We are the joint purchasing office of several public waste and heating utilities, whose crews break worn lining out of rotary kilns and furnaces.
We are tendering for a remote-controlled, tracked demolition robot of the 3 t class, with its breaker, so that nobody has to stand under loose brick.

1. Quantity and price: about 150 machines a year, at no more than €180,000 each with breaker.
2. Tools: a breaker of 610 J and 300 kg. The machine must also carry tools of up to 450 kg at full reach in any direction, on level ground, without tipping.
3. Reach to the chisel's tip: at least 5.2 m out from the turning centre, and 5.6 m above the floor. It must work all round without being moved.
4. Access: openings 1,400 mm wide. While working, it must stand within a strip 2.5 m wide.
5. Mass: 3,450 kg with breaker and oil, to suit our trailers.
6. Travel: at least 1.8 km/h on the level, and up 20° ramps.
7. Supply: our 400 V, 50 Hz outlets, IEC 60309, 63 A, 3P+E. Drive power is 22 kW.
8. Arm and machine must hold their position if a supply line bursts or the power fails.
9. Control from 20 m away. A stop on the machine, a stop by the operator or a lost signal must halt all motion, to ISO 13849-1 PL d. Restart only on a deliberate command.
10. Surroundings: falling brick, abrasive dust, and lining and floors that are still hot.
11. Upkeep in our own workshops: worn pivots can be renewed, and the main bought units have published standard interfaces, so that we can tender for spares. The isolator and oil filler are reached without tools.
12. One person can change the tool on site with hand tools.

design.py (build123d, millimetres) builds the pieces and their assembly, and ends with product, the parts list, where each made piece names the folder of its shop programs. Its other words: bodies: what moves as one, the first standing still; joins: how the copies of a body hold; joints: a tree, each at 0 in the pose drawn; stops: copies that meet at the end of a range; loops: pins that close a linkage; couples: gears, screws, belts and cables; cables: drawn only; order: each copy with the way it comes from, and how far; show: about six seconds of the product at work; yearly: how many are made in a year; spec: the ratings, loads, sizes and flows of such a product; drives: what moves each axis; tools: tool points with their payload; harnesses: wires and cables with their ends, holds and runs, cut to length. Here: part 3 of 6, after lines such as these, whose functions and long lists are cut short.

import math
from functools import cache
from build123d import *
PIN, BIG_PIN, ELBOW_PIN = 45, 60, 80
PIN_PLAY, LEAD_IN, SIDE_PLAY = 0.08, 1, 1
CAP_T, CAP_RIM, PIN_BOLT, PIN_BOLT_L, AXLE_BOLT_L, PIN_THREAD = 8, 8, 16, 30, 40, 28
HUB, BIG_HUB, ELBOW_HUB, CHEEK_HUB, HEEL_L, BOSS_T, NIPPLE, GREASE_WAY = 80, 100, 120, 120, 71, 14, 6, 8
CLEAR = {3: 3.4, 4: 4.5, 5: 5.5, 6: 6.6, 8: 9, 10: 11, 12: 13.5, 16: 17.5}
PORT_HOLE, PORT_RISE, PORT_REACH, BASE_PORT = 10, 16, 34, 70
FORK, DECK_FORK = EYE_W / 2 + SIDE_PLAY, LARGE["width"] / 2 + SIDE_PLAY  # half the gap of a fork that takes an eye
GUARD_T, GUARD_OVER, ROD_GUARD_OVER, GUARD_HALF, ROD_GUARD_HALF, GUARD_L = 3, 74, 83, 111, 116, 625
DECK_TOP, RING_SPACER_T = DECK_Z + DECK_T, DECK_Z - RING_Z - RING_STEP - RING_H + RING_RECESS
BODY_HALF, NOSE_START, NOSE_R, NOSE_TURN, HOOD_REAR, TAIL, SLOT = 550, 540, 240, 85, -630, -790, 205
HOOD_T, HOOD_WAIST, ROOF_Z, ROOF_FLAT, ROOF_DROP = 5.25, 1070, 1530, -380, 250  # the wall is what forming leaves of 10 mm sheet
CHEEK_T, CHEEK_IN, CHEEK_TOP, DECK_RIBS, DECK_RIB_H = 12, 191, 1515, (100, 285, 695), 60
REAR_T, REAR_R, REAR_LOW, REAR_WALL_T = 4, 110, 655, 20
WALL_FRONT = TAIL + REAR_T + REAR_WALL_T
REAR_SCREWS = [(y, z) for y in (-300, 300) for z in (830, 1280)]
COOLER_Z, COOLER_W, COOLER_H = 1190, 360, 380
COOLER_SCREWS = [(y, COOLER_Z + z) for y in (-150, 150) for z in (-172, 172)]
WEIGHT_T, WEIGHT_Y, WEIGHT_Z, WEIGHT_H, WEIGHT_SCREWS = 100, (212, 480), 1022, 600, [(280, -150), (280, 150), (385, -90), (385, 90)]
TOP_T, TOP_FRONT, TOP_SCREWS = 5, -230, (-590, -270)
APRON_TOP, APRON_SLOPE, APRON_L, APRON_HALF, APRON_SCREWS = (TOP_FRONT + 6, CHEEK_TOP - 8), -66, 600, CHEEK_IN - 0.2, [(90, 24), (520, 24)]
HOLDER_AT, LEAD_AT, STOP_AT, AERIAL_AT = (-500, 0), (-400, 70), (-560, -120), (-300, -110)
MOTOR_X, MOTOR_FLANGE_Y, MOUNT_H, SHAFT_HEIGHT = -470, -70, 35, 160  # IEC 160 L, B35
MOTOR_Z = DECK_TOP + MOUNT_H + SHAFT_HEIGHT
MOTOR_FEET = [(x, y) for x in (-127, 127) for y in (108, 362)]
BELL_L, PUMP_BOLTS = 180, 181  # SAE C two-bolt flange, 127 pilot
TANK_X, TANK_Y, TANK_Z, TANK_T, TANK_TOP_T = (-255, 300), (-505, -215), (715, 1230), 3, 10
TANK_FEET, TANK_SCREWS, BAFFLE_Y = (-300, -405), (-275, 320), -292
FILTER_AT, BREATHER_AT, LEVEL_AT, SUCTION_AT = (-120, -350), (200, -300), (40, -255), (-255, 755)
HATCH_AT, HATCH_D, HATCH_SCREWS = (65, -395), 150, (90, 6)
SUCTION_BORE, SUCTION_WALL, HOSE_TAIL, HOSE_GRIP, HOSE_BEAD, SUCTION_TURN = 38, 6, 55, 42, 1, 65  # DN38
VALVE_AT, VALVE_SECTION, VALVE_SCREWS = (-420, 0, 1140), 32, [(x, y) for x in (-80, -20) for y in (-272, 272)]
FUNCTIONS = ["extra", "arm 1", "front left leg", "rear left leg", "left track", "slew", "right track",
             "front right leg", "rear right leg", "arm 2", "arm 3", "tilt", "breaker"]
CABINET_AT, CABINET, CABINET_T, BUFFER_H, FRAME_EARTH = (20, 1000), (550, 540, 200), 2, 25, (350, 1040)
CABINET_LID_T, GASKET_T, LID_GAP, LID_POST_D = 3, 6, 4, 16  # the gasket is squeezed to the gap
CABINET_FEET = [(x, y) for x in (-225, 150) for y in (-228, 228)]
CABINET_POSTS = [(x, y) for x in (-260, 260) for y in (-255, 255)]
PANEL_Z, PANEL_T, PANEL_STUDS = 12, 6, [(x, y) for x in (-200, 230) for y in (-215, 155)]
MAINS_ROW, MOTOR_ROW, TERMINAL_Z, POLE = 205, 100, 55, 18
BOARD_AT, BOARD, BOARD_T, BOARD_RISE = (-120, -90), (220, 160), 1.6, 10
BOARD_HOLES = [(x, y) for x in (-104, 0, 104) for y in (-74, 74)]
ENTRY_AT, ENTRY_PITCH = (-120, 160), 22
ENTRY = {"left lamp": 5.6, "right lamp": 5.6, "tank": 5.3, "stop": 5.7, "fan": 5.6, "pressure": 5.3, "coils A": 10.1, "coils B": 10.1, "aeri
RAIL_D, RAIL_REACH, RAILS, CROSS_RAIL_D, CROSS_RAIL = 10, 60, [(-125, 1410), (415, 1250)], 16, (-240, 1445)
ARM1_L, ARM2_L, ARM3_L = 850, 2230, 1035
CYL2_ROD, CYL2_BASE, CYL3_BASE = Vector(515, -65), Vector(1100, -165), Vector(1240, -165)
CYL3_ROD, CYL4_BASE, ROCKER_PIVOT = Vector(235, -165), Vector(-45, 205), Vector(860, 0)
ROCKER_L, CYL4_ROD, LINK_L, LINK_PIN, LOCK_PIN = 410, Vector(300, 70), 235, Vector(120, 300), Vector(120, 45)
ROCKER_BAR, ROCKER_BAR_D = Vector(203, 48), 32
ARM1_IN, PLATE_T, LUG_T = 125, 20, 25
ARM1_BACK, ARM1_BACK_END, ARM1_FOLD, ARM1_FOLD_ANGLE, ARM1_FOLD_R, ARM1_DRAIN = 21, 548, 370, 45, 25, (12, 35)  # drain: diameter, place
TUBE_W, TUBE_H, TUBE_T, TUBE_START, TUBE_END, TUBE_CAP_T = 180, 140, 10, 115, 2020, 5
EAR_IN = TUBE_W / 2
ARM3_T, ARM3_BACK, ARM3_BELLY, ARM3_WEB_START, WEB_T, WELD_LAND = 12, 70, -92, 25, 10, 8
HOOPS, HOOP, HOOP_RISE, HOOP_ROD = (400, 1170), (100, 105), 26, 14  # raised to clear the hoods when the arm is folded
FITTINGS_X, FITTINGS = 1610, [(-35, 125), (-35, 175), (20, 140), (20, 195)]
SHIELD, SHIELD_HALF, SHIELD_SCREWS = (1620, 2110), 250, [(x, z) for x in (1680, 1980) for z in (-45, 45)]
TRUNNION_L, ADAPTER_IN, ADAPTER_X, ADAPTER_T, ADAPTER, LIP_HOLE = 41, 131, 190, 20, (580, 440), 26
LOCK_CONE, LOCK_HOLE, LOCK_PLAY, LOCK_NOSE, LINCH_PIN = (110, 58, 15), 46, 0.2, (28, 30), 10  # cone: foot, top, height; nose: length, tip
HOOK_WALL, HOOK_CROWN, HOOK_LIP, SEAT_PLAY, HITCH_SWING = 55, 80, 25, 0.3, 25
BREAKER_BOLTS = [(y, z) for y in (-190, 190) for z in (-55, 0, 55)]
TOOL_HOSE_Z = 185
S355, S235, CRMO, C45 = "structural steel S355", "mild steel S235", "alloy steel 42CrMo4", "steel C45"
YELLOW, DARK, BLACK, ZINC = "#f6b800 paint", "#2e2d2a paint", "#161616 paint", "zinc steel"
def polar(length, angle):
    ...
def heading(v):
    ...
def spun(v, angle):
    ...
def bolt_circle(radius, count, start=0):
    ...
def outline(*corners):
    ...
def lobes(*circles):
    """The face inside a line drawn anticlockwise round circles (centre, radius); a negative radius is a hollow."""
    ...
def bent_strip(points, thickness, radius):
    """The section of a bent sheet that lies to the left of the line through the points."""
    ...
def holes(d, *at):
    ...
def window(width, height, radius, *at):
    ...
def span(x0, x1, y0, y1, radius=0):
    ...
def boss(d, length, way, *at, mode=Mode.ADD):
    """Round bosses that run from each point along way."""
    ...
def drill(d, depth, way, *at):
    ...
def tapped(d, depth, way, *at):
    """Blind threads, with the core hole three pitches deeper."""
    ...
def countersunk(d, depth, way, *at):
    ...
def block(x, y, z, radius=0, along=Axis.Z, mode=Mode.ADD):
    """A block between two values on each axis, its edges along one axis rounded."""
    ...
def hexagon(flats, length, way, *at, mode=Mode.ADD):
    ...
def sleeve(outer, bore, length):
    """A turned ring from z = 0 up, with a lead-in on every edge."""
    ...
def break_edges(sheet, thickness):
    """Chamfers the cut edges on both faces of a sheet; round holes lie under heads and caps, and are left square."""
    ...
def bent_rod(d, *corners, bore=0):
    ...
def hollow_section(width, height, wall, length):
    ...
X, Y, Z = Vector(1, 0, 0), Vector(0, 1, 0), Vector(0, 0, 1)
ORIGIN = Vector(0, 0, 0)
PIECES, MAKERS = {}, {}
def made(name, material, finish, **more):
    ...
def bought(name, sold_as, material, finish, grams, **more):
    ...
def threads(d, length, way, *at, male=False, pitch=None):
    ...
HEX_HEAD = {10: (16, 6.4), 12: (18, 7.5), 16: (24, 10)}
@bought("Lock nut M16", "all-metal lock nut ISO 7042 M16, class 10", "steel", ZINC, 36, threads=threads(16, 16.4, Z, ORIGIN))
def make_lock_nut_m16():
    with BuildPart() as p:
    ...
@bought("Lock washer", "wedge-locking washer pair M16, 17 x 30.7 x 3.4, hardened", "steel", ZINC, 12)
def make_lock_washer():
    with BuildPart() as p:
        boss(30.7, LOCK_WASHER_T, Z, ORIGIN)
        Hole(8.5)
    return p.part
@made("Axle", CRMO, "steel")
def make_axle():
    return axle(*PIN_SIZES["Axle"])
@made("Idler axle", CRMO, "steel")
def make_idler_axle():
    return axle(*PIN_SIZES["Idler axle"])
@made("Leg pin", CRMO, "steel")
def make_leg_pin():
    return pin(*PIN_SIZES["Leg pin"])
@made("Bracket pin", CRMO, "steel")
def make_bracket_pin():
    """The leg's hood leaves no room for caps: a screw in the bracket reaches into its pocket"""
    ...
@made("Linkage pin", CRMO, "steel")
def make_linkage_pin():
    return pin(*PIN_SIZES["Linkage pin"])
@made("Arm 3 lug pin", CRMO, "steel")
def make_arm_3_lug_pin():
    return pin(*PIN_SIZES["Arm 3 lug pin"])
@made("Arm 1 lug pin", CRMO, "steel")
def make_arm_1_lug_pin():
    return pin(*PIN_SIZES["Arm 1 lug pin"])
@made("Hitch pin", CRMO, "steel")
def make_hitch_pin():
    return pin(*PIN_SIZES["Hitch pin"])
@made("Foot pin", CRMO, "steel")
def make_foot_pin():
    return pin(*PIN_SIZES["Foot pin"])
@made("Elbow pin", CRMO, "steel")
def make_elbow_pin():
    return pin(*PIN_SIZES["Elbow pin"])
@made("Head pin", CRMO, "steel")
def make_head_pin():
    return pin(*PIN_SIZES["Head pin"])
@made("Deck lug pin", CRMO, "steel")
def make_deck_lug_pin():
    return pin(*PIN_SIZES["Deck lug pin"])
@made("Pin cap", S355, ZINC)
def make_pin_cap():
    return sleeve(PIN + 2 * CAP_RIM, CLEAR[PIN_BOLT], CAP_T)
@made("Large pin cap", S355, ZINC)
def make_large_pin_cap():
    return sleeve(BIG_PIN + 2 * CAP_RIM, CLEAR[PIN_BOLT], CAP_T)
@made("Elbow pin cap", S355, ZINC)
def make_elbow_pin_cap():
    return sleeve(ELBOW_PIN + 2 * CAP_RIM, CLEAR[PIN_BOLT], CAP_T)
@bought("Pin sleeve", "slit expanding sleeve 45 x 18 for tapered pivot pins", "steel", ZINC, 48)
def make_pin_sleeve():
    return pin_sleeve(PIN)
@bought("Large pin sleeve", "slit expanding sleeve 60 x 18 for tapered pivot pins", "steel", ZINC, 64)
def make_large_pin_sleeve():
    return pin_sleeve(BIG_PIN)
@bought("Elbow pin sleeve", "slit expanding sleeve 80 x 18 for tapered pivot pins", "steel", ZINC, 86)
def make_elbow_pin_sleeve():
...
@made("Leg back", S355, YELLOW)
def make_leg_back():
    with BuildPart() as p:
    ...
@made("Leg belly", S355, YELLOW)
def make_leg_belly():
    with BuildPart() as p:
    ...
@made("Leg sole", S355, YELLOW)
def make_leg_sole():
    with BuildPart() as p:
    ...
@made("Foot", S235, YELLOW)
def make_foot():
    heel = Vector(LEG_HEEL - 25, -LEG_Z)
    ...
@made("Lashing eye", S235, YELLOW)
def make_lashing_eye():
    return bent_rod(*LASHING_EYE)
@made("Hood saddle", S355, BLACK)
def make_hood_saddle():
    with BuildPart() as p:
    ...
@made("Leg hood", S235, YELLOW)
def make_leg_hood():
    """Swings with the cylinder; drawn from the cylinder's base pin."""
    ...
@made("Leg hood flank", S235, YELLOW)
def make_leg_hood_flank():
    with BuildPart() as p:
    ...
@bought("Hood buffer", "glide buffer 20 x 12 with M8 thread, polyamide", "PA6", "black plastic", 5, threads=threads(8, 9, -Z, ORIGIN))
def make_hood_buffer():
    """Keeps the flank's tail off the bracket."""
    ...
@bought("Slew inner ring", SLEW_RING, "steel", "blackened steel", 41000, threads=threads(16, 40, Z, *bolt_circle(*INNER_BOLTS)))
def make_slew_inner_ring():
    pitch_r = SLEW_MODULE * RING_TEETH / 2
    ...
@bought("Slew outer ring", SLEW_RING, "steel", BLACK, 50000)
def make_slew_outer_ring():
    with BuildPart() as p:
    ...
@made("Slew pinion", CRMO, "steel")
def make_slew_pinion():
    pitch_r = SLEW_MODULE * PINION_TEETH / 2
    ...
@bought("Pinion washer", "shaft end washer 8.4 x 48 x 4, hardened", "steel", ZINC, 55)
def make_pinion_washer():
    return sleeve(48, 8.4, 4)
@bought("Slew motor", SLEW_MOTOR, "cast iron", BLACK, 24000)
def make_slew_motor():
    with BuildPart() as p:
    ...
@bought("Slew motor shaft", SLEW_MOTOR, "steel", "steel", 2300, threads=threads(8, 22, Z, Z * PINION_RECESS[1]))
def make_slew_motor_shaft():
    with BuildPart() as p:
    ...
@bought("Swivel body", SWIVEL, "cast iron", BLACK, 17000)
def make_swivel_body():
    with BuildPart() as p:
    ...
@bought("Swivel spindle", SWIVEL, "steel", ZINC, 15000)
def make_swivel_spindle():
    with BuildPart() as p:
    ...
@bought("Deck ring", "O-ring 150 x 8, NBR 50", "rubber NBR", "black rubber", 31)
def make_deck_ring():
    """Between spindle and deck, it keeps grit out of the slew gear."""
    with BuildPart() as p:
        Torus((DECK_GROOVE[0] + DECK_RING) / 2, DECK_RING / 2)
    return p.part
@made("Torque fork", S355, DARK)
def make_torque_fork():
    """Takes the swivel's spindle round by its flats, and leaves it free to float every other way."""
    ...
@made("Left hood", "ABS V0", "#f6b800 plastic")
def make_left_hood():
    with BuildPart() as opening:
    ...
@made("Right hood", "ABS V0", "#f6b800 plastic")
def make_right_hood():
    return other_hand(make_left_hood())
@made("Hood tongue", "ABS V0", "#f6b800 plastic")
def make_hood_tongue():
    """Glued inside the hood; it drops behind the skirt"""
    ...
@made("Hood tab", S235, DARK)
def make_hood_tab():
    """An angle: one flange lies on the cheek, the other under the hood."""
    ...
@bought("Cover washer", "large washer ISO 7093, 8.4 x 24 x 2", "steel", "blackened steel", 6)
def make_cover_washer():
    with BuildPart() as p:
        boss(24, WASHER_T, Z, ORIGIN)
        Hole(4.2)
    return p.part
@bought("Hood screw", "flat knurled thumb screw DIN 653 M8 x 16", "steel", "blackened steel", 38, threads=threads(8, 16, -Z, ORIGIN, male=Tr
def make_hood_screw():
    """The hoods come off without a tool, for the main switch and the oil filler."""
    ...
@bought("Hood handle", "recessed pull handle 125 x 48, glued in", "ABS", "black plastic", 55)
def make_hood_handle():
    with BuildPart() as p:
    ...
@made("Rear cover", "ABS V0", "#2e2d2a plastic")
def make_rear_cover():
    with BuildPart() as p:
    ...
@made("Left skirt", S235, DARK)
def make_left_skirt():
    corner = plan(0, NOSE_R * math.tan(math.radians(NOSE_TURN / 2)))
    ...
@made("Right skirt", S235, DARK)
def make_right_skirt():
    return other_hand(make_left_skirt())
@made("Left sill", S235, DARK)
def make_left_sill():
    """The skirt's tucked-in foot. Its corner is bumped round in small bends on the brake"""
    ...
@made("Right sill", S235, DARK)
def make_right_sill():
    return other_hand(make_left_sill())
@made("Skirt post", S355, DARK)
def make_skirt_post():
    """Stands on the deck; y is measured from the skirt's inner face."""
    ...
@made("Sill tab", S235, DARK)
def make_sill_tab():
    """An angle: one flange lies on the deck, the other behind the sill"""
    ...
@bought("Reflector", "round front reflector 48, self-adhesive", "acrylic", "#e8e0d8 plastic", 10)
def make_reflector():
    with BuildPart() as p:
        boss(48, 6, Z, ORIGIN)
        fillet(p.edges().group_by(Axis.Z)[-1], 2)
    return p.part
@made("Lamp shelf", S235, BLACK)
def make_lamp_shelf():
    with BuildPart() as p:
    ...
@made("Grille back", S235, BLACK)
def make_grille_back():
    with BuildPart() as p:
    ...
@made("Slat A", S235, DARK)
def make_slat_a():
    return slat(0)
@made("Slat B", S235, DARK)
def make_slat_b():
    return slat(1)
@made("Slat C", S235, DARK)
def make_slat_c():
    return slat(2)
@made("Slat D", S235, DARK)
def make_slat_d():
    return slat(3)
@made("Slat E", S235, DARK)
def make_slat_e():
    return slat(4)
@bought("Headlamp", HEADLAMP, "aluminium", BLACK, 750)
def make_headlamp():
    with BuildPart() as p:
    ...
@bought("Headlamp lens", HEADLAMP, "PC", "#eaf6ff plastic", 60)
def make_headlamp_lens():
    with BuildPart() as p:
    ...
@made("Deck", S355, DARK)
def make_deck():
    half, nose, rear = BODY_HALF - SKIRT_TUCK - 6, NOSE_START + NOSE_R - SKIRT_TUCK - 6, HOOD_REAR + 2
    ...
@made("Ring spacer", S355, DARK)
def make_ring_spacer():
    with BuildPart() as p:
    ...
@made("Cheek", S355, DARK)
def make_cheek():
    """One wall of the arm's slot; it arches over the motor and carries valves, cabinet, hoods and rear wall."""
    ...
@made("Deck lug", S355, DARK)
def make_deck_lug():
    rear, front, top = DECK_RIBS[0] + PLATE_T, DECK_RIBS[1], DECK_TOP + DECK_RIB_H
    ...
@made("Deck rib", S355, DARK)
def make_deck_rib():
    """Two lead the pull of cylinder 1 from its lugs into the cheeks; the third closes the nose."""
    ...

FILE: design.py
@made("Rear wall", S355, DARK)
def make_rear_wall():
    half, low, high = BODY_HALF - 122, REAR_LOW + 122, ROOF_Z - 126
    with BuildPart() as p:
        with BuildSketch(Plane.YZ.offset(WALL_FRONT)):
            add(outline((-half, low, 25), (half, low, 25), (half, high, 230), (-half, high, 230)))
            window(COOLER_W - 40, COOLER_H - 80, 20, (0, COOLER_Z))
            holes(8, *REAR_SCREWS)
        extrude(amount=-REAR_WALL_T)
        countersunk(8, REAR_WALL_T, X, *((WALL_FRONT - REAR_WALL_T, *at) for at in COOLER_SCREWS))
        countersunk(12, REAR_WALL_T, X, *((WALL_FRONT - REAR_WALL_T, way * y, WEIGHT_Z + z) for y, z in WEIGHT_SCREWS for way in (-1, 1)))
    return p.part


@made("Counterweight", S235, DARK)
def make_counterweight():
    """One each side of the cooler: with them, 450 kg of tool at full reach across the tracks is three quarters of the tipping load."""
    (inner, outer), half = WEIGHT_Y, WEIGHT_H / 2
    with BuildPart() as p:
        with BuildSketch(Plane.YZ):
            add(outline((inner, -half, 10), (outer, -half, 110), (outer, half, 110), (inner, half, 10)))
            window(240, 70, 30, (inner, 0))  # for the cooler's hose
        extrude(amount=WEIGHT_T)
        tapped(12, 28, X, *((0, *at) for at in WEIGHT_SCREWS))
    return p.part


@made("Valve shelf", S355, DARK)
def make_valve_shelf():
    with BuildPart() as p:
        with BuildSketch():
            add(span(-110, 10, -292, 292, 10))
            holes(10, *VALVE_SCREWS)
        extrude(amount=-WEB_T)
    return p.part


CABLE_RAIL = (RAIL_D, (-50, 0), (-50, RAIL_REACH, 15), (50, RAIL_REACH, 15), (50, 0))


@made("Cable rail", S235, DARK)
def make_cable_rail():
    return bent_rod(*CABLE_RAIL)


@made("Cross rail", S235, DARK)
def make_cross_rail():
    with BuildPart() as p:
        Cylinder(CROSS_RAIL_D / 2, 2 * CHEEK_IN)
        for way in (Z, -Z):
            tapped(8, 16, -way, way * CHEEK_IN)
    return p.part


TOP_HOLES = [(x, way * (CHEEK_IN + CHEEK_T / 2)) for x in TOP_SCREWS for way in (-1, 1)]


@made("Top cover", S235, DARK)
def make_top_cover():
    with BuildPart() as p:
        with BuildSketch(Plane.XY.offset(CHEEK_TOP)):
            add(span(HOOD_REAR, TOP_FRONT, -CHEEK_IN - CHEEK_T, CHEEK_IN + CHEEK_T, 6))
            holes(CLEAR[6], *TOP_HOLES)
            holes(22.3, STOP_AT)
            holes(32, LEAD_AT)
            holes(16, AERIAL_AT)
        extrude(amount=TOP_T)
        break_edges(p, TOP_T)
    return p.part


@made("Slot apron", S235, DARK)
def make_slot_apron():
    """Runs down from the top cover, and keeps falling rubble off the valve hoses, the slew motor and the swivel."""
    half = APRON_HALF
    with BuildPart() as p:
        with BuildSketch(Plane.ZY):
            add(bent_strip([(-half, 40), (-half, 0), (half, 0), (half, 40)], GUARD_T, GUARD_T))
        extrude(amount=-APRON_L)
        break_edges(p, GUARD_T)
        drill(CLEAR[8], 2 * half, Z, *((*at, -half) for at in APRON_SCREWS))
    return p.part


HOLDER_POST, HOLDER_T = (50, 40), 12


@made("Holder bridge", S355, DARK)
def make_holder_bridge():
    """Under the top cover, it leads a pull on the mains lead out to the cheeks."""
    with BuildPart() as p:
        with BuildSketch():
            RectangleRounded(70, 2 * CHEEK_IN - 16, 8)
        extrude(amount=-HOLDER_T)
    return p.part


@made("Holder post", S355, DARK)
def make_holder_post():
    with BuildPart() as p:
        boss(*HOLDER_POST, Z, ORIGIN)
        chamfer(p.edges().filter_by(GeomType.CIRCLE), LEAD_IN)
        drill(16, HOLDER_POST[1], Z, ORIGIN)
    return p.part


@made("Cable holder", S355, DARK)
def make_cable_holder():
    """The bar that the mains lead is lashed to."""
    knee, droop = 470, 28
    with BuildPart() as p:
        with BuildSketch(Plane.XZ):
            add(bent_strip([Vector(-knee, 0) + polar(190, 180 + droop), (-knee, 0), (40, 0)], HOLDER_T, 20))
        extrude(amount=35, both=True)
        with BuildSketch():
            with Locations((-170, 0), (-340, 0)):
                SlotOverall(90, 24)
            Circle(CLEAR[16] / 2)
        extrude(amount=HOLDER_T, mode=Mode.SUBTRACT)
        with BuildSketch(Plane(Pos(-knee, 0, 0) * Rot(0, -droop, 0))):
            with Locations((-115, 0)):
                SlotOverall(120, 44)
        extrude(amount=HOLDER_T, mode=Mode.SUBTRACT)
        break_edges(p, HOLDER_T)
    return p.part


# ======== Power pack; y along the shaft from the motor's flange

MOTOR = "high-output three-phase motor IEC 160 L B35, 22 kW, 1460 rpm, 400 V 41 A"
FLANGE_BOLTS = [Vector(at.X, 0, at.Y) for at in bolt_circle(150, 4, 45)]  # IEC B5: 350 flange, 300 bolt circle, 250 spigot
MOTOR_ENTRY = Vector(85, 460, CABINET_AT[1] + MOTOR_ROW - MOTOR_Z)


@bought("Motor", MOTOR, "aluminium", "#44607c paint", 112000)
def make_motor():
    with BuildPart() as p:
        boss(250, 470, Y, ORIGIN)
        with BuildSketch(Plane.XZ.offset(-140)):  # cooling fins
            with PolarLocations(133, 9, 50, 90):
                Rectangle(34, 6)
        extrude(amount=-250)
        boss(350, 16, Y, ORIGIN)
        boss(250, 5, -Y, ORIGIN)
        boss(310, 130, Y, Y * 430)  # fan cowl
        fillet(p.edges().group_by(Axis.Y)[-1], 30)
        block((-150, 150), (80, 390), (-SHAFT_HEIGHT, 20 - SHAFT_HEIGHT), 15)
        block((-80, 80), (80, 390), (-SHAFT_HEIGHT, -80))
        block((-75, MOTOR_ENTRY.X - 20), (385, 520), (110, 250), 14)  # terminal box
        hexagon(36, 20, -X, MOTOR_ENTRY)
        drill(14.5, 20, Z, *((x, y, -SHAFT_HEIGHT) for x, y in MOTOR_FEET))
        drill(18.5, 16, Y, *FLANGE_BOLTS)
        drill(42.1, 80, Y, -Y * 5)
        drill(161, 302, Y, Y * 74)
    return p.part


@bought("Motor rotor", MOTOR, "steel", "steel", 43000)
def make_motor_rotor():
    with BuildPart() as p:
        boss(42, 185, Y, -Y * 110)
        boss(160, 300, Y, Y * 75)
        block((-6, 6), (-105, -45), (15, 24))  # key 12 x 8
    return p.part


KEY_SCREWS = [Vector(0, -65, 24), Vector(0, -146, 19)]  # where their tips bear on the keys


@bought("Coupling", "jaw coupling size 42, bores 42 and 32 with keyways, 265 N m", "cast iron", "steel", 3900, threads=threads(8, 13, Z, *(at + Z / 2 for at in KEY_SCREWS)))
def make_coupling():
    with BuildPart() as p:
        boss(75, 126, -Y, -Y * 45)
        boss(95, 50, -Y, -Y * 88)
        add(make_motor_rotor(), mode=Mode.SUBTRACT)
        block((-6, 6), (-110, -45), (15, 24.3), mode=Mode.SUBTRACT)
        drill(32, 48, Y, -Y * 171)
        block((-4, 4), (-171, -123), (10, 19.3), mode=Mode.SUBTRACT)
        drill(8, 40, Z, *KEY_SCREWS)
    return p.part


PUMP_HOLES = [Vector(way * PUMP_BOLTS / 2, -BELL_L, 0) for way in (-1, 1)]


@bought("Bell housing", "bell housing 350 to SAE C, 180 long", "aluminium", "aluminium", 6500, threads=threads(16, 26, -Y, *FLANGE_BOLTS) + threads(16, 28, Y, *PUMP_HOLES))
def make_bell_housing():
    with BuildPart() as p:
        with BuildSketch():
            add(outline((125.05, 0), (175, 0), (175, -26), (132, -26), (110, -BELL_L), (63.55, -BELL_L), (63.55, 28 - BELL_L), (104, 28 - BELL_L), (125.05, -10)))
        revolve(axis=Axis.Y)
        drill(16, 26, -Y, *FLANGE_BOLTS)
        drill(16, 28, Y, *PUMP_HOLES)
        drill(10, 150, Z, KEY_SCREWS[1])  # lets the key reach the coupling's set screw
    return p.part


PUMP = "variable axial piston pump 63 cm3, load sensing with power limiter, SAE C, 250 bar, with DN38 suction elbow"
PUMP_INLET, PUMP_OUTLET, PUMP_SENSE = Vector(0, -380, SUCTION_AT[1] - MOTOR_Z), Vector(-20, -375, 105), Vector(35, -300, 135)
PUMP_DRAIN, PUMP_TAIL = Vector(94, -290, 25), PUMP_INLET + polar(20, SUCTION_TURN)


def hose_tail():
    """Along z; the clamp sits behind its bead."""
    r, bore = SUCTION_BORE / 2, SUCTION_BORE / 2 - 3
    with BuildPart() as p:
        with BuildSketch(Plane.XZ):
            add(outline((bore, 0), (r, 0), (r, HOSE_TAIL - 9), (r + HOSE_BEAD, HOSE_TAIL - 8), (r + HOSE_BEAD, HOSE_TAIL - 6), (r - 1, HOSE_TAIL), (bore, HOSE_TAIL)))
        revolve(axis=Axis.Z)
    return p.part


@bought("Pump", PUMP, "cast iron", BLACK, 25000)
def make_pump():
    with BuildPart() as p:
        with BuildSketch(Plane.XZ.offset(BELL_L)):
            add(lobes(((-PUMP_BOLTS / 2, 0), 19), ((0, -1), 76), ((PUMP_BOLTS / 2, 0), 19), ((0, 1), 76)))
        extrude(amount=20)
        boss(127, 8, Y, -Y * BELL_L)
        block((-74, 74), (-BELL_L - 235, -BELL_L - 20), (-80, 80), 35, Axis.Y)
        block((10, 60), (-340, -220), (70, 120), 6)  # load-sensing regulator
        boss(52, 85, Z, PUMP_INLET - Z * 26)
        block((-38, 38), (PUMP_INLET.Y - 34, PUMP_INLET.Y + 34), (-96, -78), 10)
        add(Plane(PUMP_TAIL, z_dir=polar(1, SUCTION_TURN)) * hose_tail())
        hexagon(32, 30, -Z, PUMP_OUTLET)
        hexagon(14, 15, -Z, PUMP_SENSE)
        hexagon(22, 20, -X, PUMP_DRAIN)
        drill(CLEAR[16], 20, -Y, *PUMP_HOLES)
        drill(32.1, 109, -Y, Y * (8 - BELL_L))
    return p.part


@bought("Pump shaft", PUMP, "steel", "steel", 1000)
def make_pump_shaft():
    with BuildPart() as p:
        boss(32, 157, -Y, -Y * 123)
        block((-4, 4), (-165, -126), (10, 19))
    return p.part


def rubber_mount(d, height, thread, stud):
    with BuildPart() as p:
        boss(d, height, Z, ORIGIN)
        boss(thread, stud, -Z, ORIGIN)
        drill(thread, 1.5 * thread, -Z, Z * height)
    return p.part


@bought("Motor mount", "anti-vibration mount 50 x 35 M12, stud and tapped hole, steel ends", "steel", "black rubber", 190,
        threads=threads(12, 20, -Z, ORIGIN, male=True) + threads(12, 18, -Z, Z * MOUNT_H))
def make_motor_mount():
    return rubber_mount(50, MOUNT_H, 12, 20)


@bought("Cabinet mount", "anti-vibration mount 40 x 25 M8, stud and tapped hole, steel ends", "steel", "black rubber", 80,
        threads=threads(8, 12, -Z, ORIGIN, male=True) + threads(8, 12, -Z, Z * BUFFER_H))
def make_cabinet_mount():
    return rubber_mount(40, BUFFER_H, 8, 12)


def valve_ports(function):
    return [Vector(20, VALVE_SECTION * (FUNCTIONS.index(function) - len(FUNCTIONS) // 2), z) for z in (45, 105)]


VALVE_INLET, VALVE_OUTLET, VALVE_SENSE = Vector(-70, -275, 75), Vector(-70, -275, 130), Vector(-20, -270, 75)
VALVE_RETURN, VALVE_DRAIN = Vector(20, -232, 130), Vector(20, 232, 45)
COIL_SOCKETS, PRESSURE_SOCKET = [Vector(x, 208, 200) for x in (-28, -72)], Vector(-50, 290, 120)


@bought("Valve block", "load-sensing proportional valve block, 13 sections, 24 V 0.75 A coils, 250 bar, with pressure sensor", "cast iron", "#3b3f45 paint", 58000)
def make_valve_block():
    half = VALVE_SECTION * len(FUNCTIONS) / 2
    with BuildPart() as p:
        block((-96, -4), (-half, half), (0, 156))
        for way in (-1, 1):  # inlet and end sections, with feet
            block((-100, 0), sorted((way * half, way * (half + 45))), (0, 160))
            block((-100, 0), sorted((way * half, way * (half + 80))), (0, 14))
        for function in FUNCTIONS:
            y = valve_ports(function)[0].Y
            block((-100, 0), (y - 15, y + 15), (0, 160))
            boss(28, 25, Z, (-28, y, 160), (-72, y, 160))  # coils
        block((-96, -4), (-half, half), (182, 218), 6, Axis.Y)  # the coils' wiring rail
        hexagon(22, 20, -X, VALVE_RETURN, VALVE_DRAIN, *(port for function in FUNCTIONS for port in valve_ports(function)))
        hexagon(32, 25, Y, VALVE_INLET, VALVE_OUTLET)
        hexagon(14, 20, Y, VALVE_SENSE)
        boss(22, 40, -Y, PRESSURE_SOCKET)
        drill(CLEAR[10], 14, Z, *VALVE_SCREWS)
    return p.part


COOLER = "oil cooler 360 x 380 with fan motor 24 V 80 W"
COOLER_PORTS, FAN_SOCKET = [Vector(42, -COOLER_W / 2 - 8, z) for z in (168, -168)], Vector(125, 125, 125)


@bought("Oil cooler", COOLER, "aluminium", BLACK, 11000, threads=threads(8, 20, X, *((0, y, z - COOLER_Z) for y, z in COOLER_SCREWS)))
def make_oil_cooler():
    with BuildPart() as p:
        with BuildSketch(Plane.YZ):
            Rectangle(COOLER_W, COOLER_H)
            with GridLocations(20, 0, 15, 1):  # air ways between the oil tubes
                Rectangle(12, COOLER_H - 90, mode=Mode.SUBTRACT)
        extrude(amount=65)
        with BuildSketch(Plane.YZ.offset(65)):  # shroud
            RectangleRounded(310, 300, 20)
            holes(284, ORIGIN)
        extrude(amount=60)
        block((115, 125), (-150, 150), (-12, 12))
        with BuildSketch(Plane.YZ.offset(122)):  # finger guard
            for ring in range(134, 50, -13):
                Circle(ring)
                Circle(ring - 3, mode=Mode.SUBTRACT)
        extrude(amount=3)
        boss(90, 30, X, X * 110)
        drill(12.1, 21, X, X * 110)
        hexagon(32, 8, Y, *COOLER_PORTS)
        drill(8, 20, X, *((0, y, z - COOLER_Z) for y, z in COOLER_SCREWS))
    return p.part


@bought("Cooler fan", COOLER, "PA6", "black plastic", 450)
def make_cooler_fan():
    with BuildPart() as p:
        boss(90, 36, X, X * 73)
        boss(12, 30, X, X * 100)
        with Locations(*(Pos(90, 0, 0) * Rot(360 * k / 7, 0, 0) * Pos(0, 0, 85) * Rot(0, 0, 25) for k in range(7))):
            Box(3, 36, 104)
    return p.part


# ======== Tank: 65 litres of oil under 13 of air; the cylinders and hoses hold the rest

@made("Tank shell", S235, DARK)
def make_tank_shell():
    top = TANK_Z[1] - TANK_TOP_T
    with BuildPart() as p:
        with BuildSketch(Plane.XZ.offset(-TANK_Y[1] + TANK_T)):
            add(bent_strip([(TANK_X[0], top), (TANK_X[0], TANK_Z[0]), (TANK_X[1], TANK_Z[0]), (TANK_X[1], top)], TANK_T, TANK_T))
        extrude(amount=TANK_Y[1] - TANK_Y[0] - 2 * TANK_T)
        drill(SUCTION_BORE - 6, TANK_T, X, (TANK_X[0], *SUCTION_AT))
        drill(PORT_HOLE, TANK_T, X, (TANK_X[1] - TANK_T, *DRAIN_AT), *((TANK_X[0], *at) for at in LEAK_STUBS))
    return p.part


@made("Tank side", S235, DARK)
def make_tank_side():
    with BuildPart() as p:
        with BuildSketch(Plane.XZ):
            add(span(*TANK_X, TANK_Z[0], TANK_Z[1] - TANK_TOP_T))
        extrude(amount=TANK_T / 2, both=True)
    return p.part


FILTER_SCREWS = bolt_circle(62, 2, 90)


@made("Tank top", S235, DARK)
def make_tank_top():
    with BuildPart() as p:
        with BuildSketch(Plane.XY.offset(TANK_Z[1])):
            add(span(*TANK_X, *TANK_Y))
            holes(91, FILTER_AT)
            holes(8, *(Vector(FILTER_AT) + at for at in FILTER_SCREWS))
            holes(HATCH_D, HATCH_AT)
            holes(8, *(Vector(HATCH_AT) + at for at in bolt_circle(*HATCH_SCREWS)))
            holes(24, BREATHER_AT)
            holes(20, LEVEL_AT)
        extrude(amount=-TANK_TOP_T)
    return p.part


@made("Tank foot", S235, DARK)
def make_tank_foot():
    with BuildPart() as p:
        with BuildSketch(Plane.XY.offset(DECK_TOP)):
            add(span(TANK_SCREWS[0] - 16, TANK_SCREWS[1] + 16, -18, 18, 8))
            holes(CLEAR[10], *((x, 0) for x in TANK_SCREWS))
        extrude(amount=TANK_Z[0] - DECK_TOP)
    return p.part


@made("Suction stub", S355, DARK)
def make_suction_stub():
    return hose_tail()


@made("Tank baffle", S235, DARK)
def make_tank_baffle():
    """Sends the returning oil round the tank's far end before it reaches the suction stub."""
    with BuildPart() as p:
        with BuildSketch(Plane.XZ):
            add(outline((8, 0), (400, 0), (400, 340, 20), (0, 340), (0, 8)))
        extrude(amount=TANK_T / 2, both=True)
    return p.part


@bought("Tank hatch", "oil tank cleaning cover 210, with bonded gasket", "aluminium", "aluminium", 900)
def make_tank_hatch():
    with BuildPart() as p:
        boss(210, 10, Z, ORIGIN)
        drill(CLEAR[8], 10, Z, *bolt_circle(*HATCH_SCREWS))
    return p.part


SUCTION_ENDS = [(Vector(TANK_X[0] - HOSE_TAIL + HOSE_GRIP, SUCTION_AT[0]), -X),
                (Vector(MOTOR_X + PUMP_TAIL.X, MOTOR_FLANGE_Y + PUMP_TAIL.Y) + polar(HOSE_TAIL - HOSE_GRIP, SUCTION_TURN), polar(1, SUCTION_TURN))]

@bought("Suction hose", "suction hose SAE 100 R4, DN38, 280 long", "rubber NBR", "black rubber", 380)
def make_suction_hose():
    """Its bend lets the power pack move on its mounts."""
    (start, _), (end, way) = SUCTION_ENDS
    corner = end + way * (start.Y - end.Y) / way.Y
    return bent_rod(SUCTION_BORE + 2 * SUCTION_WALL, start, (corner.X, corner.Y, 105), end, bore=SUCTION_BORE)


@bought("Hose clamp", "worm-drive hose clamp 40 to 60 x 12", "stainless steel 304", "steel", 28)
def make_hose_clamp():
    r = SUCTION_BORE / 2 + SUCTION_WALL - 0.5
    with BuildPart() as p:
        boss(2 * r + 1.6, 12, Z, ORIGIN)
        block((r, r + 10), (-12, 12), (0, 12), 3, Axis.Y)
        Hole(r)
    return p.part


LEAK_STUBS, STUB_L, DRAIN_AT = [(MOTOR_FLANGE_Y + PUMP_DRAIN.Y, MOTOR_Z + PUMP_DRAIN.Z + 15), (-300, 1090)], 25, (-345, 738)


@bought("Leak oil stub", "weld-on hose stub G3/8", S235, DARK, 45)
def make_leak_oil_stub():
    return sleeve(22, PORT_HOLE, STUB_L)


@bought("Drain plug", "weld-on drain boss G3/8 with magnetic plug and sealing ring", S235, DARK, 95)
def make_drain_plug():
    with BuildPart() as p:
        boss(26, 16, Z, ORIGIN)
        hexagon(19, 24, Z, ORIGIN)
    return p.part


FILTER_PORT = Vector(-75, 0, 35)


@bought("Return filter", "tank-top return filter 10 um, 120 l/min, with flange seal and clogging indicator", "aluminium", "aluminium", 1900)
def make_return_filter():
    with BuildPart() as p:
        with BuildSketch():
            SlotOverall(150, 100, rotation=90)
            holes(CLEAR[8], *FILTER_SCREWS)
        extrude(amount=10)
        boss(100, 65, Z, ORIGIN)
        boss(90, 300, -Z, ORIGIN)
        hexagon(32, 35, X, FILTER_PORT)
        hexagon(27, 12, Z, Z * 65)
    return p.part


@bought("Breather", "filler breather M24 x 1.5", "PA6", "black plastic", 120, threads=threads(24, 12, -Z, ORIGIN, male=True, pitch=1.5))
def make_breather():
    with BuildPart() as p:
        boss(70, 45, Z, Z * 12)
        fillet(p.edges().group_by(Axis.Z)[-1], 10)
        hexagon(36, 12, Z, ORIGIN)
        boss(24, 12, -Z, ORIGIN)
    return p.part


LEVEL_SOCKET = Vector(-20, 0, 28)


@bought("Tank sensor", "oil level and temperature sensor M20 x 1.5, M12 socket", "brass", "brass", 220, threads=threads(20, 12, -Z, ORIGIN, male=True, pitch=1.5))
def make_tank_sensor():
    with BuildPart() as p:
        hexagon(27, 12, Z, ORIGIN)
        boss(24, 40, Z, ORIGIN)
        boss(14, 20, X, LEVEL_SOCKET)
        boss(20, 12, -Z, ORIGIN)
        boss(10, 250, -Z, ORIGIN)
    return p.part


# ======== Electrical cabinet: x rearward, y up, z out from its back

CABINET_HALF = (CABINET[0] / 2, CABINET[1] / 2)
GLAND_Z = MOTOR_FLANGE_Y + MOTOR_ENTRY.Y - CHEEK_IN - CHEEK_T - BUFFER_H
ENTRY_SCREWS = [(ENTRY_AT[0] + x, CABINET_HALF[1], ENTRY_AT[1]) for x in (-115, 115)]


@made("Cabinet", S235, "light grey paint")
def make_cabinet():
    t, (wide, high) = CABINET_T, CABINET_HALF
    with BuildPart() as p:
        for plane, half, length in ((Plane.XZ, wide, high), (Plane.YZ, high, wide)):
            with BuildSketch(plane):
                add(bent_strip([(-half, CABINET[2]), (-half, 0), (half, 0), (half, CABINET[2])], t, t))
            extrude(amount=length - 2 * t, both=True)
        for way in (-1, 1):  # the walls reach into the corners, which are welded shut; the seams are drawn open
            block(sorted((way * wide, way * (wide - t))), (t + 0.3 - high, high - t - 0.3), (4 * t, CABINET[2]))
            block((t + 0.3 - wide, wide - t - 0.3), sorted((way * high, way * (high - t))), (4 * t, CABINET[2]))
        drill(CLEAR[8], t, Z, *CABINET_FEET)
        drill(32.3, t, -X, (wide, MAINS_ROW, GLAND_Z), (wide, MOTOR_ROW, GLAND_Z))
        block((ENTRY_AT[0] - 102, ENTRY_AT[0] + 102), (high - t, high), (ENTRY_AT[1] - 16, ENTRY_AT[1] + 16), 4, Axis.Y, Mode.SUBTRACT)
        drill(CLEAR[5], t, -Y, *ENTRY_SCREWS)
    return p.part


@made("Cabinet lid", S235, "light grey paint")
def make_cabinet_lid():
    with BuildPart() as p:
        with BuildSketch(Plane.XY.offset(CABINET[2] + LID_GAP)):
            RectangleRounded(CABINET[0] + 8, CABINET[1] + 8, 6)
            holes(CLEAR[6], *CABINET_POSTS)  # left bare under the screws, which earth the lid
            holes(CLEAR[5], *HANDLE_SCREWS)
            holes(2 * SPINDLE, SPINDLE_AT)
        extrude(amount=CABINET_LID_T)
    return p.part


@made("Cabinet gasket", "foam", "black rubber")
def make_cabinet_gasket():
    """Closed-cell EPDM sponge."""
    with BuildPart() as p:
        with BuildSketch(Plane.XY.offset(CABINET[2] + LID_GAP)):
            RectangleRounded(CABINET[0] + 8, CABINET[1] + 8, 6)
            window(CABINET[0] - 12, CABINET[1] - 12, 3, ORIGIN)
        extrude(amount=-GASKET_T)
    return p.part


@made("Lid post", S235, "light grey paint")
def make_lid_post():
    length = CABINET[2] + LID_GAP - CABINET_T
    with BuildPart() as p:
        boss(LID_POST_D, length, Z, ORIGIN)
        tapped(6, 16, -Z, Z * length)
    return p.part


@bought("Panel stud", "weld-on tapped boss M6, 16 x 10", S235, ZINC, 14, threads=threads(6, PANEL_Z - CABINET_T, Z, ORIGIN))
def make_panel_stud():
    with BuildPart() as p:
        boss(16, PANEL_Z - CABINET_T, Z, ORIGIN)
        Hole(3)
    return p.part


# Switchgear: its middle on the panel, and its size
GEAR = {"Main switch": ((85, MAINS_ROW), (80, 58, 85)), "Contactor": ((-50, MAINS_ROW), (80, 58, 110)), "Soft starter": ((5, MOTOR_ROW), (190, 62, 120)),
        "Power supply": ((150, -30), (125, 65, 125)), "Radio receiver": ((120, -165), (120, 80, 45)), "Safety relay": ((-15, -210), (100, 50, 110))}
EARTHS, EARTH_SEAT = [(140, 166), (140, 140), (-150, 225)], 6  # the panel is the earth bar: mains, motor, case
CASE_EARTHS = [(Vector(CABINET_T - CABINET_HALF[0], 195, 95), X), (Vector(-CABINET_HALF[0], 195, 95), -X)]
SPINDLE, SPINDLE_AT, LID_TOP = 6, Vector(GEAR["Main switch"][0]) + Y * 12, CABINET[2] + LID_GAP + CABINET_LID_T
HANDLE_SCREWS = [SPINDLE_AT + X * x for x in (-24, 24)]


def gear_screws(name):
    length, width, _ = GEAR[name][1]
    return [Vector(way * (length / 2 - 12), way * (width / 2 + 7)) for way in (-1, 1)]


@made("Mounting panel", S235, ZINC)
def make_mounting_panel():
    with BuildPart() as p:
        with BuildSketch(Plane.XY.offset(PANEL_Z)):
            RectangleRounded(CABINET[0] - 56, CABINET[1] - 36, 15)
            holes(CLEAR[6], *PANEL_STUDS)
            holes(20, *CABINET_FEET)  # for the key
            holes(5, *(Vector(GEAR[name][0]) + at for name in GEAR for at in gear_screws(name)))
            holes(6, *EARTHS)
            holes(3, *(Vector(BOARD_AT) + at for at in BOARD_HOLES))
        extrude(amount=PANEL_T)
    return p.part


@bought("Earth stud", "screw-in earth stud M6, with lock washer and nut", "brass", "brass", 12, threads=threads(6, 6, -Z, ORIGIN, male=True))
def make_earth_stud():
    with BuildPart() as p:
        boss(6, 24, Z, -Z * 6)
        hexagon(13, EARTH_SEAT, Z, ORIGIN)
        hexagon(10, 6, Z, Z * (EARTH_SEAT + 1.5))
    return p.part


def switchgear(name, poles=3):
    """A case with two fixing lugs, and a terminal shoulder at each end."""
    length, width, height = GEAR[name][1]
    with BuildPart() as p:
        block((-length / 2, length / 2), (-width / 2, width / 2), (0, min(height, TERMINAL_Z)), 3)
        block((16 - length / 2, length / 2 - 16), (-width / 2, width / 2), (0, height), 3)
        boss(16, 4, Z, *gear_screws(name))
        drill(CLEAR[5], 4, Z, *gear_screws(name))
        if poles:
            drill(5, 12, -Z, *((way * (length / 2 - 8), POLE * (k - 1), TERMINAL_Z) for way in (-1, 1) for k in range(poles)))
    return p.part


@bought("Main switch", "motor circuit breaker and isolator, 3 poles, 400 V 50 A, with phase monitor", "PA6 V0", "grey plastic", 900)
def make_main_switch():
    with BuildPart() as p:
        add(switchgear("Main switch"))
        with BuildSketch(Plane(SPINDLE_AT - GEAR["Main switch"][0])):
            Rectangle(SPINDLE, SPINDLE)
        extrude(amount=LID_TOP + 12 - PANEL_Z - PANEL_T)
    return p.part


@bought("Switch handle", "door-coupling rotary handle for a 6 mm spindle, padlockable, IP65", "PA6", "red plastic", 110, threads=threads(5, 12, Z, *HANDLE_SCREWS))
def make_switch_handle():
    with BuildPart() as p:
        with BuildSketch(Plane(SPINDLE_AT)):
            RectangleRounded(66, 66, 6)
        extrude(amount=16)
        with BuildSketch(Plane(SPINDLE_AT)):
            SlotOverall(60, 16, rotation=90)
        extrude(amount=36)
        with BuildSketch(Plane(SPINDLE_AT)):
            Rectangle(SPINDLE + 0.4, SPINDLE + 0.4)
        extrude(amount=18, mode=Mode.SUBTRACT)
        drill(5, 12, Z, *HANDLE_SCREWS)
    return p.part


@bought("Contactor", "contactor 3 poles, 400 V 50 A, coil 24 V DC, with mirror contact", "PA6 V0", "dark grey plastic", 950)
def make_contactor():
    return switchgear("Contactor")


@bought("Soft starter", "soft starter 22 kW, 400 V 45 A, starts on line voltage, with bypass and overload relay", "PA6 V0", "grey plastic", 1800)
def make_soft_starter():
    return switchgear("Soft starter")


@bought("Power supply", "power supply 400 V to 24 V 20 A, with input fuses", "aluminium", "aluminium", 1300)
def make_power_supply():
    return switchgear("Power supply")


@bought("Radio receiver", "radio remote receiver 2.4 GHz, 24 V, CAN, with two force-guided stop relays and a start relay", "ABS V0", "black plastic", 350)
def make_radio_receiver():
    return switchgear("Radio receiver", poles=0)


@bought("Safety relay", "safety relay 24 V, two channels, monitored restart, force-guided contacts 6 A, PL e", "PA6 V0", "yellow plastic", 300)
def make_safety_relay():
    return switchgear("Safety relay", poles=0)


@made("Controller board", "FR4", "green")
def make_controller_board():
    with BuildPart() as p:
        with BuildSketch():
            Rectangle(*BOARD)
            holes(3.2, *BOARD_HOLES)
        extrude(amount=BOARD_T)
    return p.part


@bought("Board standoff", "board pillar M3 x 10, male and female, brass", "brass", "brass", 2,
        threads=threads(3, 6, -Z, ORIGIN, male=True) + threads(3, 7, -Z, Z * BOARD_RISE))
def make_board_standoff():
    with BuildPart() as p:
        hexagon(5.5, BOARD_RISE, Z, ORIGIN)
        boss(3, 6, -Z, ORIGIN)
        drill(3, 7, -Z, Z * BOARD_RISE)
    return p.part


MAINS_D, GLAND_NUT_H = 21, 7
GLAND = "strain-relief gland M32 x 1.5 for 21 mm cable, polyamide"


@bought("Cable gland", GLAND, "PA6", "black plastic", 35, threads=threads(32, 12, -Z, ORIGIN, male=True, pitch=1.5))
def make_cable_gland():
    with BuildPart() as p:
        boss(36, 30, Z, ORIGIN)
        fillet(p.edges().group_by(Axis.Z)[-1], 6)
        hexagon(40, 6, Z, ORIGIN, Z * 12)
        boss(32, 12, -Z, ORIGIN)
        Hole(MAINS_D / 2)
    return p.part


@bought("Gland nut", "lock nut M32 x 1.5, nylon", "PA6", "black plastic", 6, threads=threads(32, GLAND_NUT_H, Z, ORIGIN, pitch=1.5))
def make_gland_nut():
    with BuildPart() as p:
        hexagon(41, GLAND_NUT_H, Z, ORIGIN)
        Hole(16)
    return p.part


def entry_at(cable):
    return Vector(ENTRY_AT[0] + ENTRY_PITCH * (list(ENTRY).index(cable) - len(ENTRY) // 2), CABINET_HALF[1], ENTRY_AT[1])


@bought("Cable entry", "split cable entry frame, 9 clamping inserts, IP65", "PA6", "black plastic", 140, threads=threads(5, 12, Y, *ENTRY_SCREWS))
def make_cable_entry():
    with BuildPart() as p:
        block((ENTRY_AT[0] - 124, ENTRY_AT[0] + 124), (CABINET_HALF[1], CABINET_HALF[1] + 16), (ENTRY_AT[1] - 22, ENTRY_AT[1] + 22), 6, Axis.Y)
        for cable, d in ENTRY.items():
            drill(d, 16, Y, entry_at(cable))
        drill(5, 12, Y, *ENTRY_SCREWS)
    return p.part


STOP = "latching mushroom emergency stop switch for a 22 mm hole, 2 NC, 24 V 3 A, IP66"


@bought("Stop button", STOP, "PA6", "red plastic", 28, threads=threads(22, 12.5, Z, -Z * 13, male=True, pitch=1.5))
def make_stop_button():
    with BuildPart() as p:
        boss(40, 19, Z, Z * 20)
        fillet(p.edges().group_by(Axis.Z)[-1], 9)
        boss(18, 20, Z, ORIGIN)
        boss(29.5, 11, Z, ORIGIN)
        boss(22, 13, -Z, ORIGIN)
    return p.part


@bought("Stop button nut", STOP, "PA6", "grey plastic", 4, threads=threads(22, 6, -Z, -Z * TOP_T, pitch=1.5))
def make_stop_button_nut():
    with BuildPart() as p:
        boss(29, 6, -Z, -Z * TOP_T)
        drill(22, 6, -Z, -Z * TOP_T)
    return p.part


@bought("Stop button contacts", STOP, "PA6", "grey plastic", 28)
def make_stop_button_contacts():
    with BuildPart() as p:
        block((-15, 15), (-15, 15), (-19, -13), 2)
        block((-19, 19), (-10, 10), (-47, -19))
    return p.part


@bought("Aerial", "puck aerial 2.4 GHz, M16 stud, SMA socket", "ABS", "black plastic", 70, threads=threads(16, 14, -Z, ORIGIN, male=True, pitch=1.5))
def make_aerial():
    with BuildPart() as p:
        boss(50, 22, Z, ORIGIN)
        fillet(p.edges().group_by(Axis.Z)[-1], 10)
        boss(16, 14, -Z, ORIGIN)
    return p.part


PLUG_L, COUPLER_L = 150, 190


@bought("Mains plug", "plug IEC 60309, 63 A 400 V, 3P+E, IP67", "PA6", "#c9a35a plastic", 650)
def make_mains_plug():
    with BuildPart() as p:
        with BuildSketch(Plane.XZ):
            add(outline((0, -60), (34.5, -60), (34.5, 0), (55, 0), (55, 28, 4), (42, 32), (38, 105, 20), (24, 120), (24, PLUG_L, 5), (0, PLUG_L)))
        revolve(axis=Axis.Z)
    return p.part


@bought("Mains coupler", "coupler socket IEC 60309, 63 A 400 V, 3P+E, IP67", "PA6", "#c9a35a plastic", 800)
def make_mains_coupler():
    with BuildPart() as p:
        with BuildSketch(Plane.XZ):
            add(outline((0, -61), (34.5, -61), (34.5, 0), (46, 0), (46, -75), (42, -80), (40, -150, 15), (24, -160), (24, -COUPLER_L, 5), (0, -COUPLER_L)))
        revolve(axis=Axis.Z)
    return p.part


# ======== Arm 1: two plates and a box

def web(length, half):
    """A plate between two side plates, from the origin along x, WEB_T thick toward -y."""
    with BuildPart() as p:
        with BuildSketch(Plane.XZ):
            add(span(0, length, -half, half))
        extrude(amount=WEB_T)
        break_edges(p, WEB_T)
    return p.part


@made("Arm 1 side", S355, YELLOW)
def make_arm_1_side():
    with BuildPart() as p:
        with BuildSketch():
            add(lobes((ORIGIN, 92), (CYL2_ROD, 62), (X * ARM1_L, 80)))
            holes(BIG_HUB + 0.4, ORIGIN)
            holes(PIN, CYL2_ROD)
            holes(ELBOW_PIN, X * ARM1_L)
        extrude(amount=PLATE_T / 2, both=True)
    return p.part


HOSE_GUIDE, GUIDE_AT = (8, (-62, 0), (-62, 39, 12), (62, 39, 12), (62, 0)), Vector(620, 14)


@made("Hose guide", S235, YELLOW)
def make_hose_guide():
    return bent_rod(*HOSE_GUIDE)


ARM1_BACK_START = math.sqrt((BIG_HUB / 2) ** 2 - ARM1_BACK ** 2)  # where the plate's inner edge meets the foot tube


@made("Arm 1 back", S355, YELLOW)
def make_arm_1_back():
    return web(ARM1_BACK_END - ARM1_BACK_START, ARM1_IN)


@made("Arm 1 front", S355, YELLOW)
def make_arm_1_front():
    """Runs from the foot tube and is folded up to the back plate: the closed box takes the twist of slewing"""
    fold, (drain, drain_at) = Vector(ARM1_FOLD, -BIG_HUB / 2 - WEB_T), ARM1_DRAIN
    rise = ARM1_BACK - fold.Y - WEB_T * math.cos(math.radians(ARM1_FOLD_ANGLE))
    with BuildPart() as p:
        with BuildSketch():
            add(bent_strip([(0, fold.Y), fold, fold + polar(rise / math.sin(math.radians(ARM1_FOLD_ANGLE)), ARM1_FOLD_ANGLE)], WEB_T, ARM1_FOLD_R))
        extrude(amount=ARM1_IN, both=True)
        drill(drain, WEB_T, Y, (drain_at, fold.Y, 0))
        break_edges(p, WEB_T)
    return p.part


# ======== Arm 2: a hollow section with ears at both ends and the cylinder lugs under its middle

@made("Arm 2 tube", S355, YELLOW)
def make_arm_2_tube():
    with BuildPart() as p:
        with Locations(Plane.YZ.offset(TUBE_START)):
            add(hollow_section(TUBE_H, TUBE_W, TUBE_T, TUBE_END - TUBE_START))
        drill(10, TUBE_T, -Y, *((x, TUBE_H / 2, z) for x, z in SHIELD_SCREWS))
    return p.part


@made("Arm 2 cap", S355, YELLOW)
def make_arm_2_cap():
    with BuildPart() as p:
        with BuildSketch(Plane.YZ):
            RectangleRounded(TUBE_H - TUBE_T, TUBE_W - TUBE_T, 1.5 * TUBE_T)
            holes(6, ORIGIN)  # vent
        extrude(amount=TUBE_CAP_T)
    return p.part


def arm_2_ear(radius, hole, shoulder):
    """Its tail tapers, to lead the load gently into the tube."""
    with BuildPart() as p:
        with BuildSketch():
            add(lobes((ORIGIN, radius), shoulder, ((430, 0), 20)))
            holes(hole, ORIGIN)
        extrude(amount=PLATE_T / 2, both=True)
        break_edges(p, PLATE_T)
    return p.part


@made("Heel ear", S355, YELLOW)
def make_heel_ear():
    return arm_2_ear(82, ELBOW_HUB + 0.4, ((300, 0), 48))


@made("Head ear", S355, YELLOW)
def make_head_ear():
    """Nearly as deep as the tube where it leaves it: slewing bends it sideways there."""
    return arm_2_ear(64, BIG_PIN, ((ARM2_L - TUBE_END, 0), TUBE_H / 2 - 2))


@made("Cylinder lug", S355, YELLOW)
def make_cylinder_lug():
    with BuildPart() as p:
        with BuildSketch():
            add(lobes(((CYL2_BASE.X - 150, 20), 22), (CYL2_BASE, 55), (CYL3_BASE, 55), ((CYL3_BASE.X + 150, 20), 22)))
            holes(PIN, CYL2_BASE, CYL3_BASE)
        extrude(amount=PLATE_T / 2, both=True)
    return p.part


HOSE_HOOP = (HOOP_ROD, (-15, 0), (-HOOP[0] / 2, 0, 25), (-HOOP[0] / 2, HOOP[1], 25), (HOOP[0] / 2, HOOP[1], 25), (HOOP[0] / 2, 0, 25), (15, 0))


@made("Hose hoop", S235, YELLOW)
def make_hose_hoop():
    return bent_rod(*HOSE_HOOP)


@made("Fitting plate", S355, YELLOW)
def make_fitting_plate():
    with BuildPart() as p:
        with BuildSketch(Plane.YZ):
            add(outline((-48, EAR_IN), (48, EAR_IN), (48, 225, 20), (-62, 225, 20), (-62, EAR_IN + 14)))
            holes(22.5, *FITTINGS)
        extrude(amount=WEB_T / 2, both=True)
    return p.part


FITTING_REACH = 95
BULKHEAD = "bulkhead hose union M22 x 1.5 with lock nut, 315 bar"


@bought("Hose union", BULKHEAD, "steel", ZINC, 330, threads=threads(22, 20, -Z, ORIGIN, male=True, pitch=1.5))
def make_hose_union():
    with BuildPart() as p:
        boss(22, 20 + WEB_T / 2, Z, -Z * 20)
        boss(20, 2 * FITTING_REACH, Z, -Z * FITTING_REACH)
        hexagon(30, 16, Z, Z * WEB_T / 2, Z * 28)
        boss(28, 42, -Z, Z * FITTING_REACH)
        Hole(6)
    return p.part

@bought("Capped union", BULKHEAD + ", and blanking cap", "steel", ZINC, 370, threads=PIECES["Hose union"]["threads"])
def make_capped_union():
    """Ends the leak oil line, which only turning tools need."""
    with BuildPart() as p:
        add(make_hose_union())
        hexagon(30, 16, -Z, Z * FITTING_REACH)
    return p.part


@bought("Union nut", BULKHEAD, "steel", ZINC, 30, threads=threads(22, 10, -Z, -Z * WEB_T / 2, pitch=1.5))
def make_union_nut():
    with BuildPart() as p:
        hexagon(30, 10, -Z, -Z * WEB_T / 2)
        drill(22, 10, -Z, -Z * WEB_T / 2)
    return p.part


@made("Fitting shield", S235, DARK)
def make_fitting_shield():
    with BuildPart() as p:
        with BuildSketch(Plane.XZ.offset(-TUBE_H / 2)):
            add(span(*SHIELD, -SHIELD_HALF, SHIELD_HALF, 90))
            holes(CLEAR[10], *SHIELD_SCREWS)
        extrude(amount=-GUARD_T)
    return p.part


# ======== Arm 3 and the tilt linkage

HOSE_CLAMP = Vector(215, 5)


@made("Arm 3 side", S355, YELLOW)
def make_arm_3_side():
    with BuildPart() as p:
        with BuildSketch():
            add(lobes((ORIGIN, 72), (CYL3_ROD, 52), ((640, ARM3_BELLY - 450), -450), ((ARM3_L, ARM3_BELLY + 70), 70), ((ARM3_L, ARM3_BACK - 70), 70),
                      ((560, ARM3_BACK + 800), -800), (CYL4_BASE, 62)))
            holes(BIG_HUB + 0.4, ORIGIN)
            holes(HUB + 0.4, ROCKER_PIVOT, X * ARM3_L)
            holes(PIN, CYL3_ROD, CYL4_BASE)
        extrude(amount=ARM3_T / 2, both=True)
    return p.part


@made("Arm 3 back", S355, YELLOW)
def make_arm_3_back():
    return web(ARM3_L - ARM3_WEB_START, FORK)


@made("Arm 3 belly", S355, YELLOW)
def make_arm_3_belly():
    with BuildPart() as p:
        add(make_arm_3_back())
        drill(30, WEB_T, -Y, ROCKER_PIVOT - X * ARM3_WEB_START)  # for the grease gun
    return p.part


HOSE_EYE = (8, (-25, 0), (-25, 34, 12), (25, 34, 12), (25, 0))


@made("Hose eye", S235, YELLOW)
def make_hose_eye():
    return bent_rod(*HOSE_EYE)


@made("Rocker", S355, YELLOW)
def make_rocker():
    with BuildPart() as p:
        with BuildSketch():  # the hollow edge clears the tool holder's pivot
            add(lobes((ORIGIN, 55), ((190, -195), -215), (X * ROCKER_L, 50), (CYL4_ROD - X * 10, 65)))
            holes(PIN, ORIGIN, CYL4_ROD, X * ROCKER_L)
        extrude(amount=PLATE_T / 2, both=True)
    return p.part


@made("Rocker bar", S355, YELLOW)
def make_rocker_bar():
    with BuildPart() as p:
        Cylinder(ROCKER_BAR_D / 2, 2 * EAR_IN)
    return p.part


@made("Link web", S355, YELLOW)
def make_link_web():
    with BuildPart() as p:
        with BuildSketch():
            add(span(0, LINK_L, -30, 30))
            holes(HUB, ORIGIN, X * LINK_L)
        extrude(amount=PLATE_T / 2, both=True)
    return p.part


@made("Holder side", S355, YELLOW)
def make_holder_side():
    with BuildPart() as p:
        with BuildSketch():
            add(lobes((ORIGIN, 52), ((ADAPTER_X - 22, -20), 20), ((ADAPTER_X - 22, 290), 20), (LINK_PIN, 52)))
            holes(PIN, ORIGIN, LINK_PIN, LOCK_PIN)
        extrude(amount=PLATE_T / 2, both=True)
    return p.part


@made("Holder web", S355, YELLOW)
def make_holder_web():
    return web(200, EAR_IN)


@made("Adapter cheek", S355, DARK)
def make_adapter_cheek():
    """Its hook hangs over the upper trunnion, and keeps an unlocked tool. The tool swings in until the jaw sits on the lower trunnion; the lock holes are then in line."""
    seat, swing = HUB / 2 + SEAT_PLAY, heading(LINK_PIN) + 90
    hook, jaw = LINK_PIN + polar(SEAT_PLAY, -45), polar(SEAT_PLAY, swing)
    back, top, lip = hook.X - seat - HOOK_WALL, hook.Y + seat + HOOK_CROWN, hook.Y - HOOK_LIP
    throat, fall = lip - HUB - 12, HOOK_CROWN - HOOK_WALL  # the hook is deepest at its crown, where prying bends it
    with BuildPart() as p:
        with BuildSketch():
            add(outline((ADAPTER_X, -170), (95, -170, 15), (75, -85, 30), (-72, -72, 45), (-72, 20), (40, 40), (75, 130, 40), (hook.X + seat, throat, 30), (hook.X + seat, lip),
                        (back + 15, lip, 15), (back, hook.Y + 20, 40), (back + 25, top, 45), (ADAPTER_X - fall, top, 45), (ADAPTER_X, top - fall)))
            add(lobes((hook, seat), (hook + Vector(-seat - 3, -60), 0), (hook + Vector(seat, -60), 0)), mode=Mode.SUBTRACT)
            add(lobes((jaw, seat), (jaw + spun(Vector(130, -seat - 40), swing), 0), (jaw + spun(Vector(130, seat), swing), 0)), mode=Mode.SUBTRACT)
            holes(LOCK_HOLE, LOCK_PIN)
        extrude(amount=PLATE_T / 2, both=True)
        break_edges(p, PLATE_T)
    return p.part


LOCK_HALF = ADAPTER_IN + PLATE_T
LINCH_Z, LOCK_TIP = -LOCK_HALF - SIDE_PLAY - LINCH_PIN / 2, -LOCK_HALF - 2 * LINCH_PIN - LOCK_NOSE[0]


@made("Lock pin", CRMO, "steel")
def make_lock_pin():
    """Pushed in by hand; its nose finds the holes."""
    r = (PIN - LOCK_PLAY) / 2
    with BuildPart() as p:
        with BuildSketch(Plane.XZ):
            add(outline((0, LOCK_TIP), (LOCK_NOSE[1] / 2 - LEAD_IN, LOCK_TIP), (LOCK_NOSE[1] / 2, LOCK_TIP + LEAD_IN), (r, LOCK_TIP + LOCK_NOSE[0]),
                        (r, LOCK_HALF - LEAD_IN), (r - LEAD_IN, LOCK_HALF), (0, LOCK_HALF)))
        revolve(axis=Axis.Z)
        tapped(PIN_BOLT, PIN_THREAD, -Z, Z * LOCK_HALF)
        drill(LINCH_PIN + 0.5, PIN, X, (-PIN / 2, 0, LINCH_Z))
    return p.part


@bought("Lock handle", "steel T-handle 90 with M16 x 30 stud", "steel", ZINC, 260, threads=threads(PIN_BOLT, PIN_BOLT_L, -Z, ORIGIN, male=True))
def make_lock_handle():
    with BuildPart() as p:
        boss(PIN_BOLT, PIN_BOLT_L + 42, Z, -Z * PIN_BOLT_L)
        hexagon(*HEX_HEAD[PIN_BOLT], Z, ORIGIN)
        boss(18, 90, X, (-45, 0, 42))
    return p.part


TUBE_LINCH_PIN, LINCH_CLIP_D = "tube linch pin 10 x 60 with spring clip", 3
LINCH_CLIP_R = (PIN - LOCK_PLAY + LINCH_CLIP_D) / 2


@bought("Linch pin", TUBE_LINCH_PIN, "steel", ZINC, 45)
def make_linch_pin():
    with BuildPart() as p:
        boss(LINCH_PIN, 60, -X, X * (LINCH_CLIP_R + 4))
        boss(LINCH_PIN + 2, 10, X, X * (PIN - LOCK_PLAY) / 2)
    return p.part


@bought("Linch pin clip", TUBE_LINCH_PIN, "spring steel", ZINC, 5)
def make_linch_pin_clip():
    """Hinged in the pin's head, the wire springs over its tip."""
    with BuildPart() as p:
        with BuildSketch(Plane.XZ):
            with Locations((LINCH_CLIP_R, 0)):
                Circle(LINCH_CLIP_D / 2)
        revolve(axis=Axis.Z, revolution_arc=180)
        add(make_linch_pin(), mode=Mode.SUBTRACT)
    return p.part


AUX_COUPLINGS = [(-215, TOOL_HOSE_Z), (-165, TOOL_HOSE_Z)]


@made("Adapter plate", S355, BLACK)
def make_adapter_plate():
    with BuildPart() as p:
        with BuildSketch(Plane.YZ):
            RectangleRounded(*ADAPTER, 15)
            holes(CLEAR[16], *BREAKER_BOLTS)
            window(40, 100, 19, (0, -TOOL_HOSE_Z - 30), (0, TOOL_HOSE_Z + 30))  # notches for the breaker's hoses
            holes(22, *AUX_COUPLINGS)
            window(270, 190, 50, ORIGIN)  # under the breaker's flange
        extrude(amount=-ADAPTER_T)
    return p.part
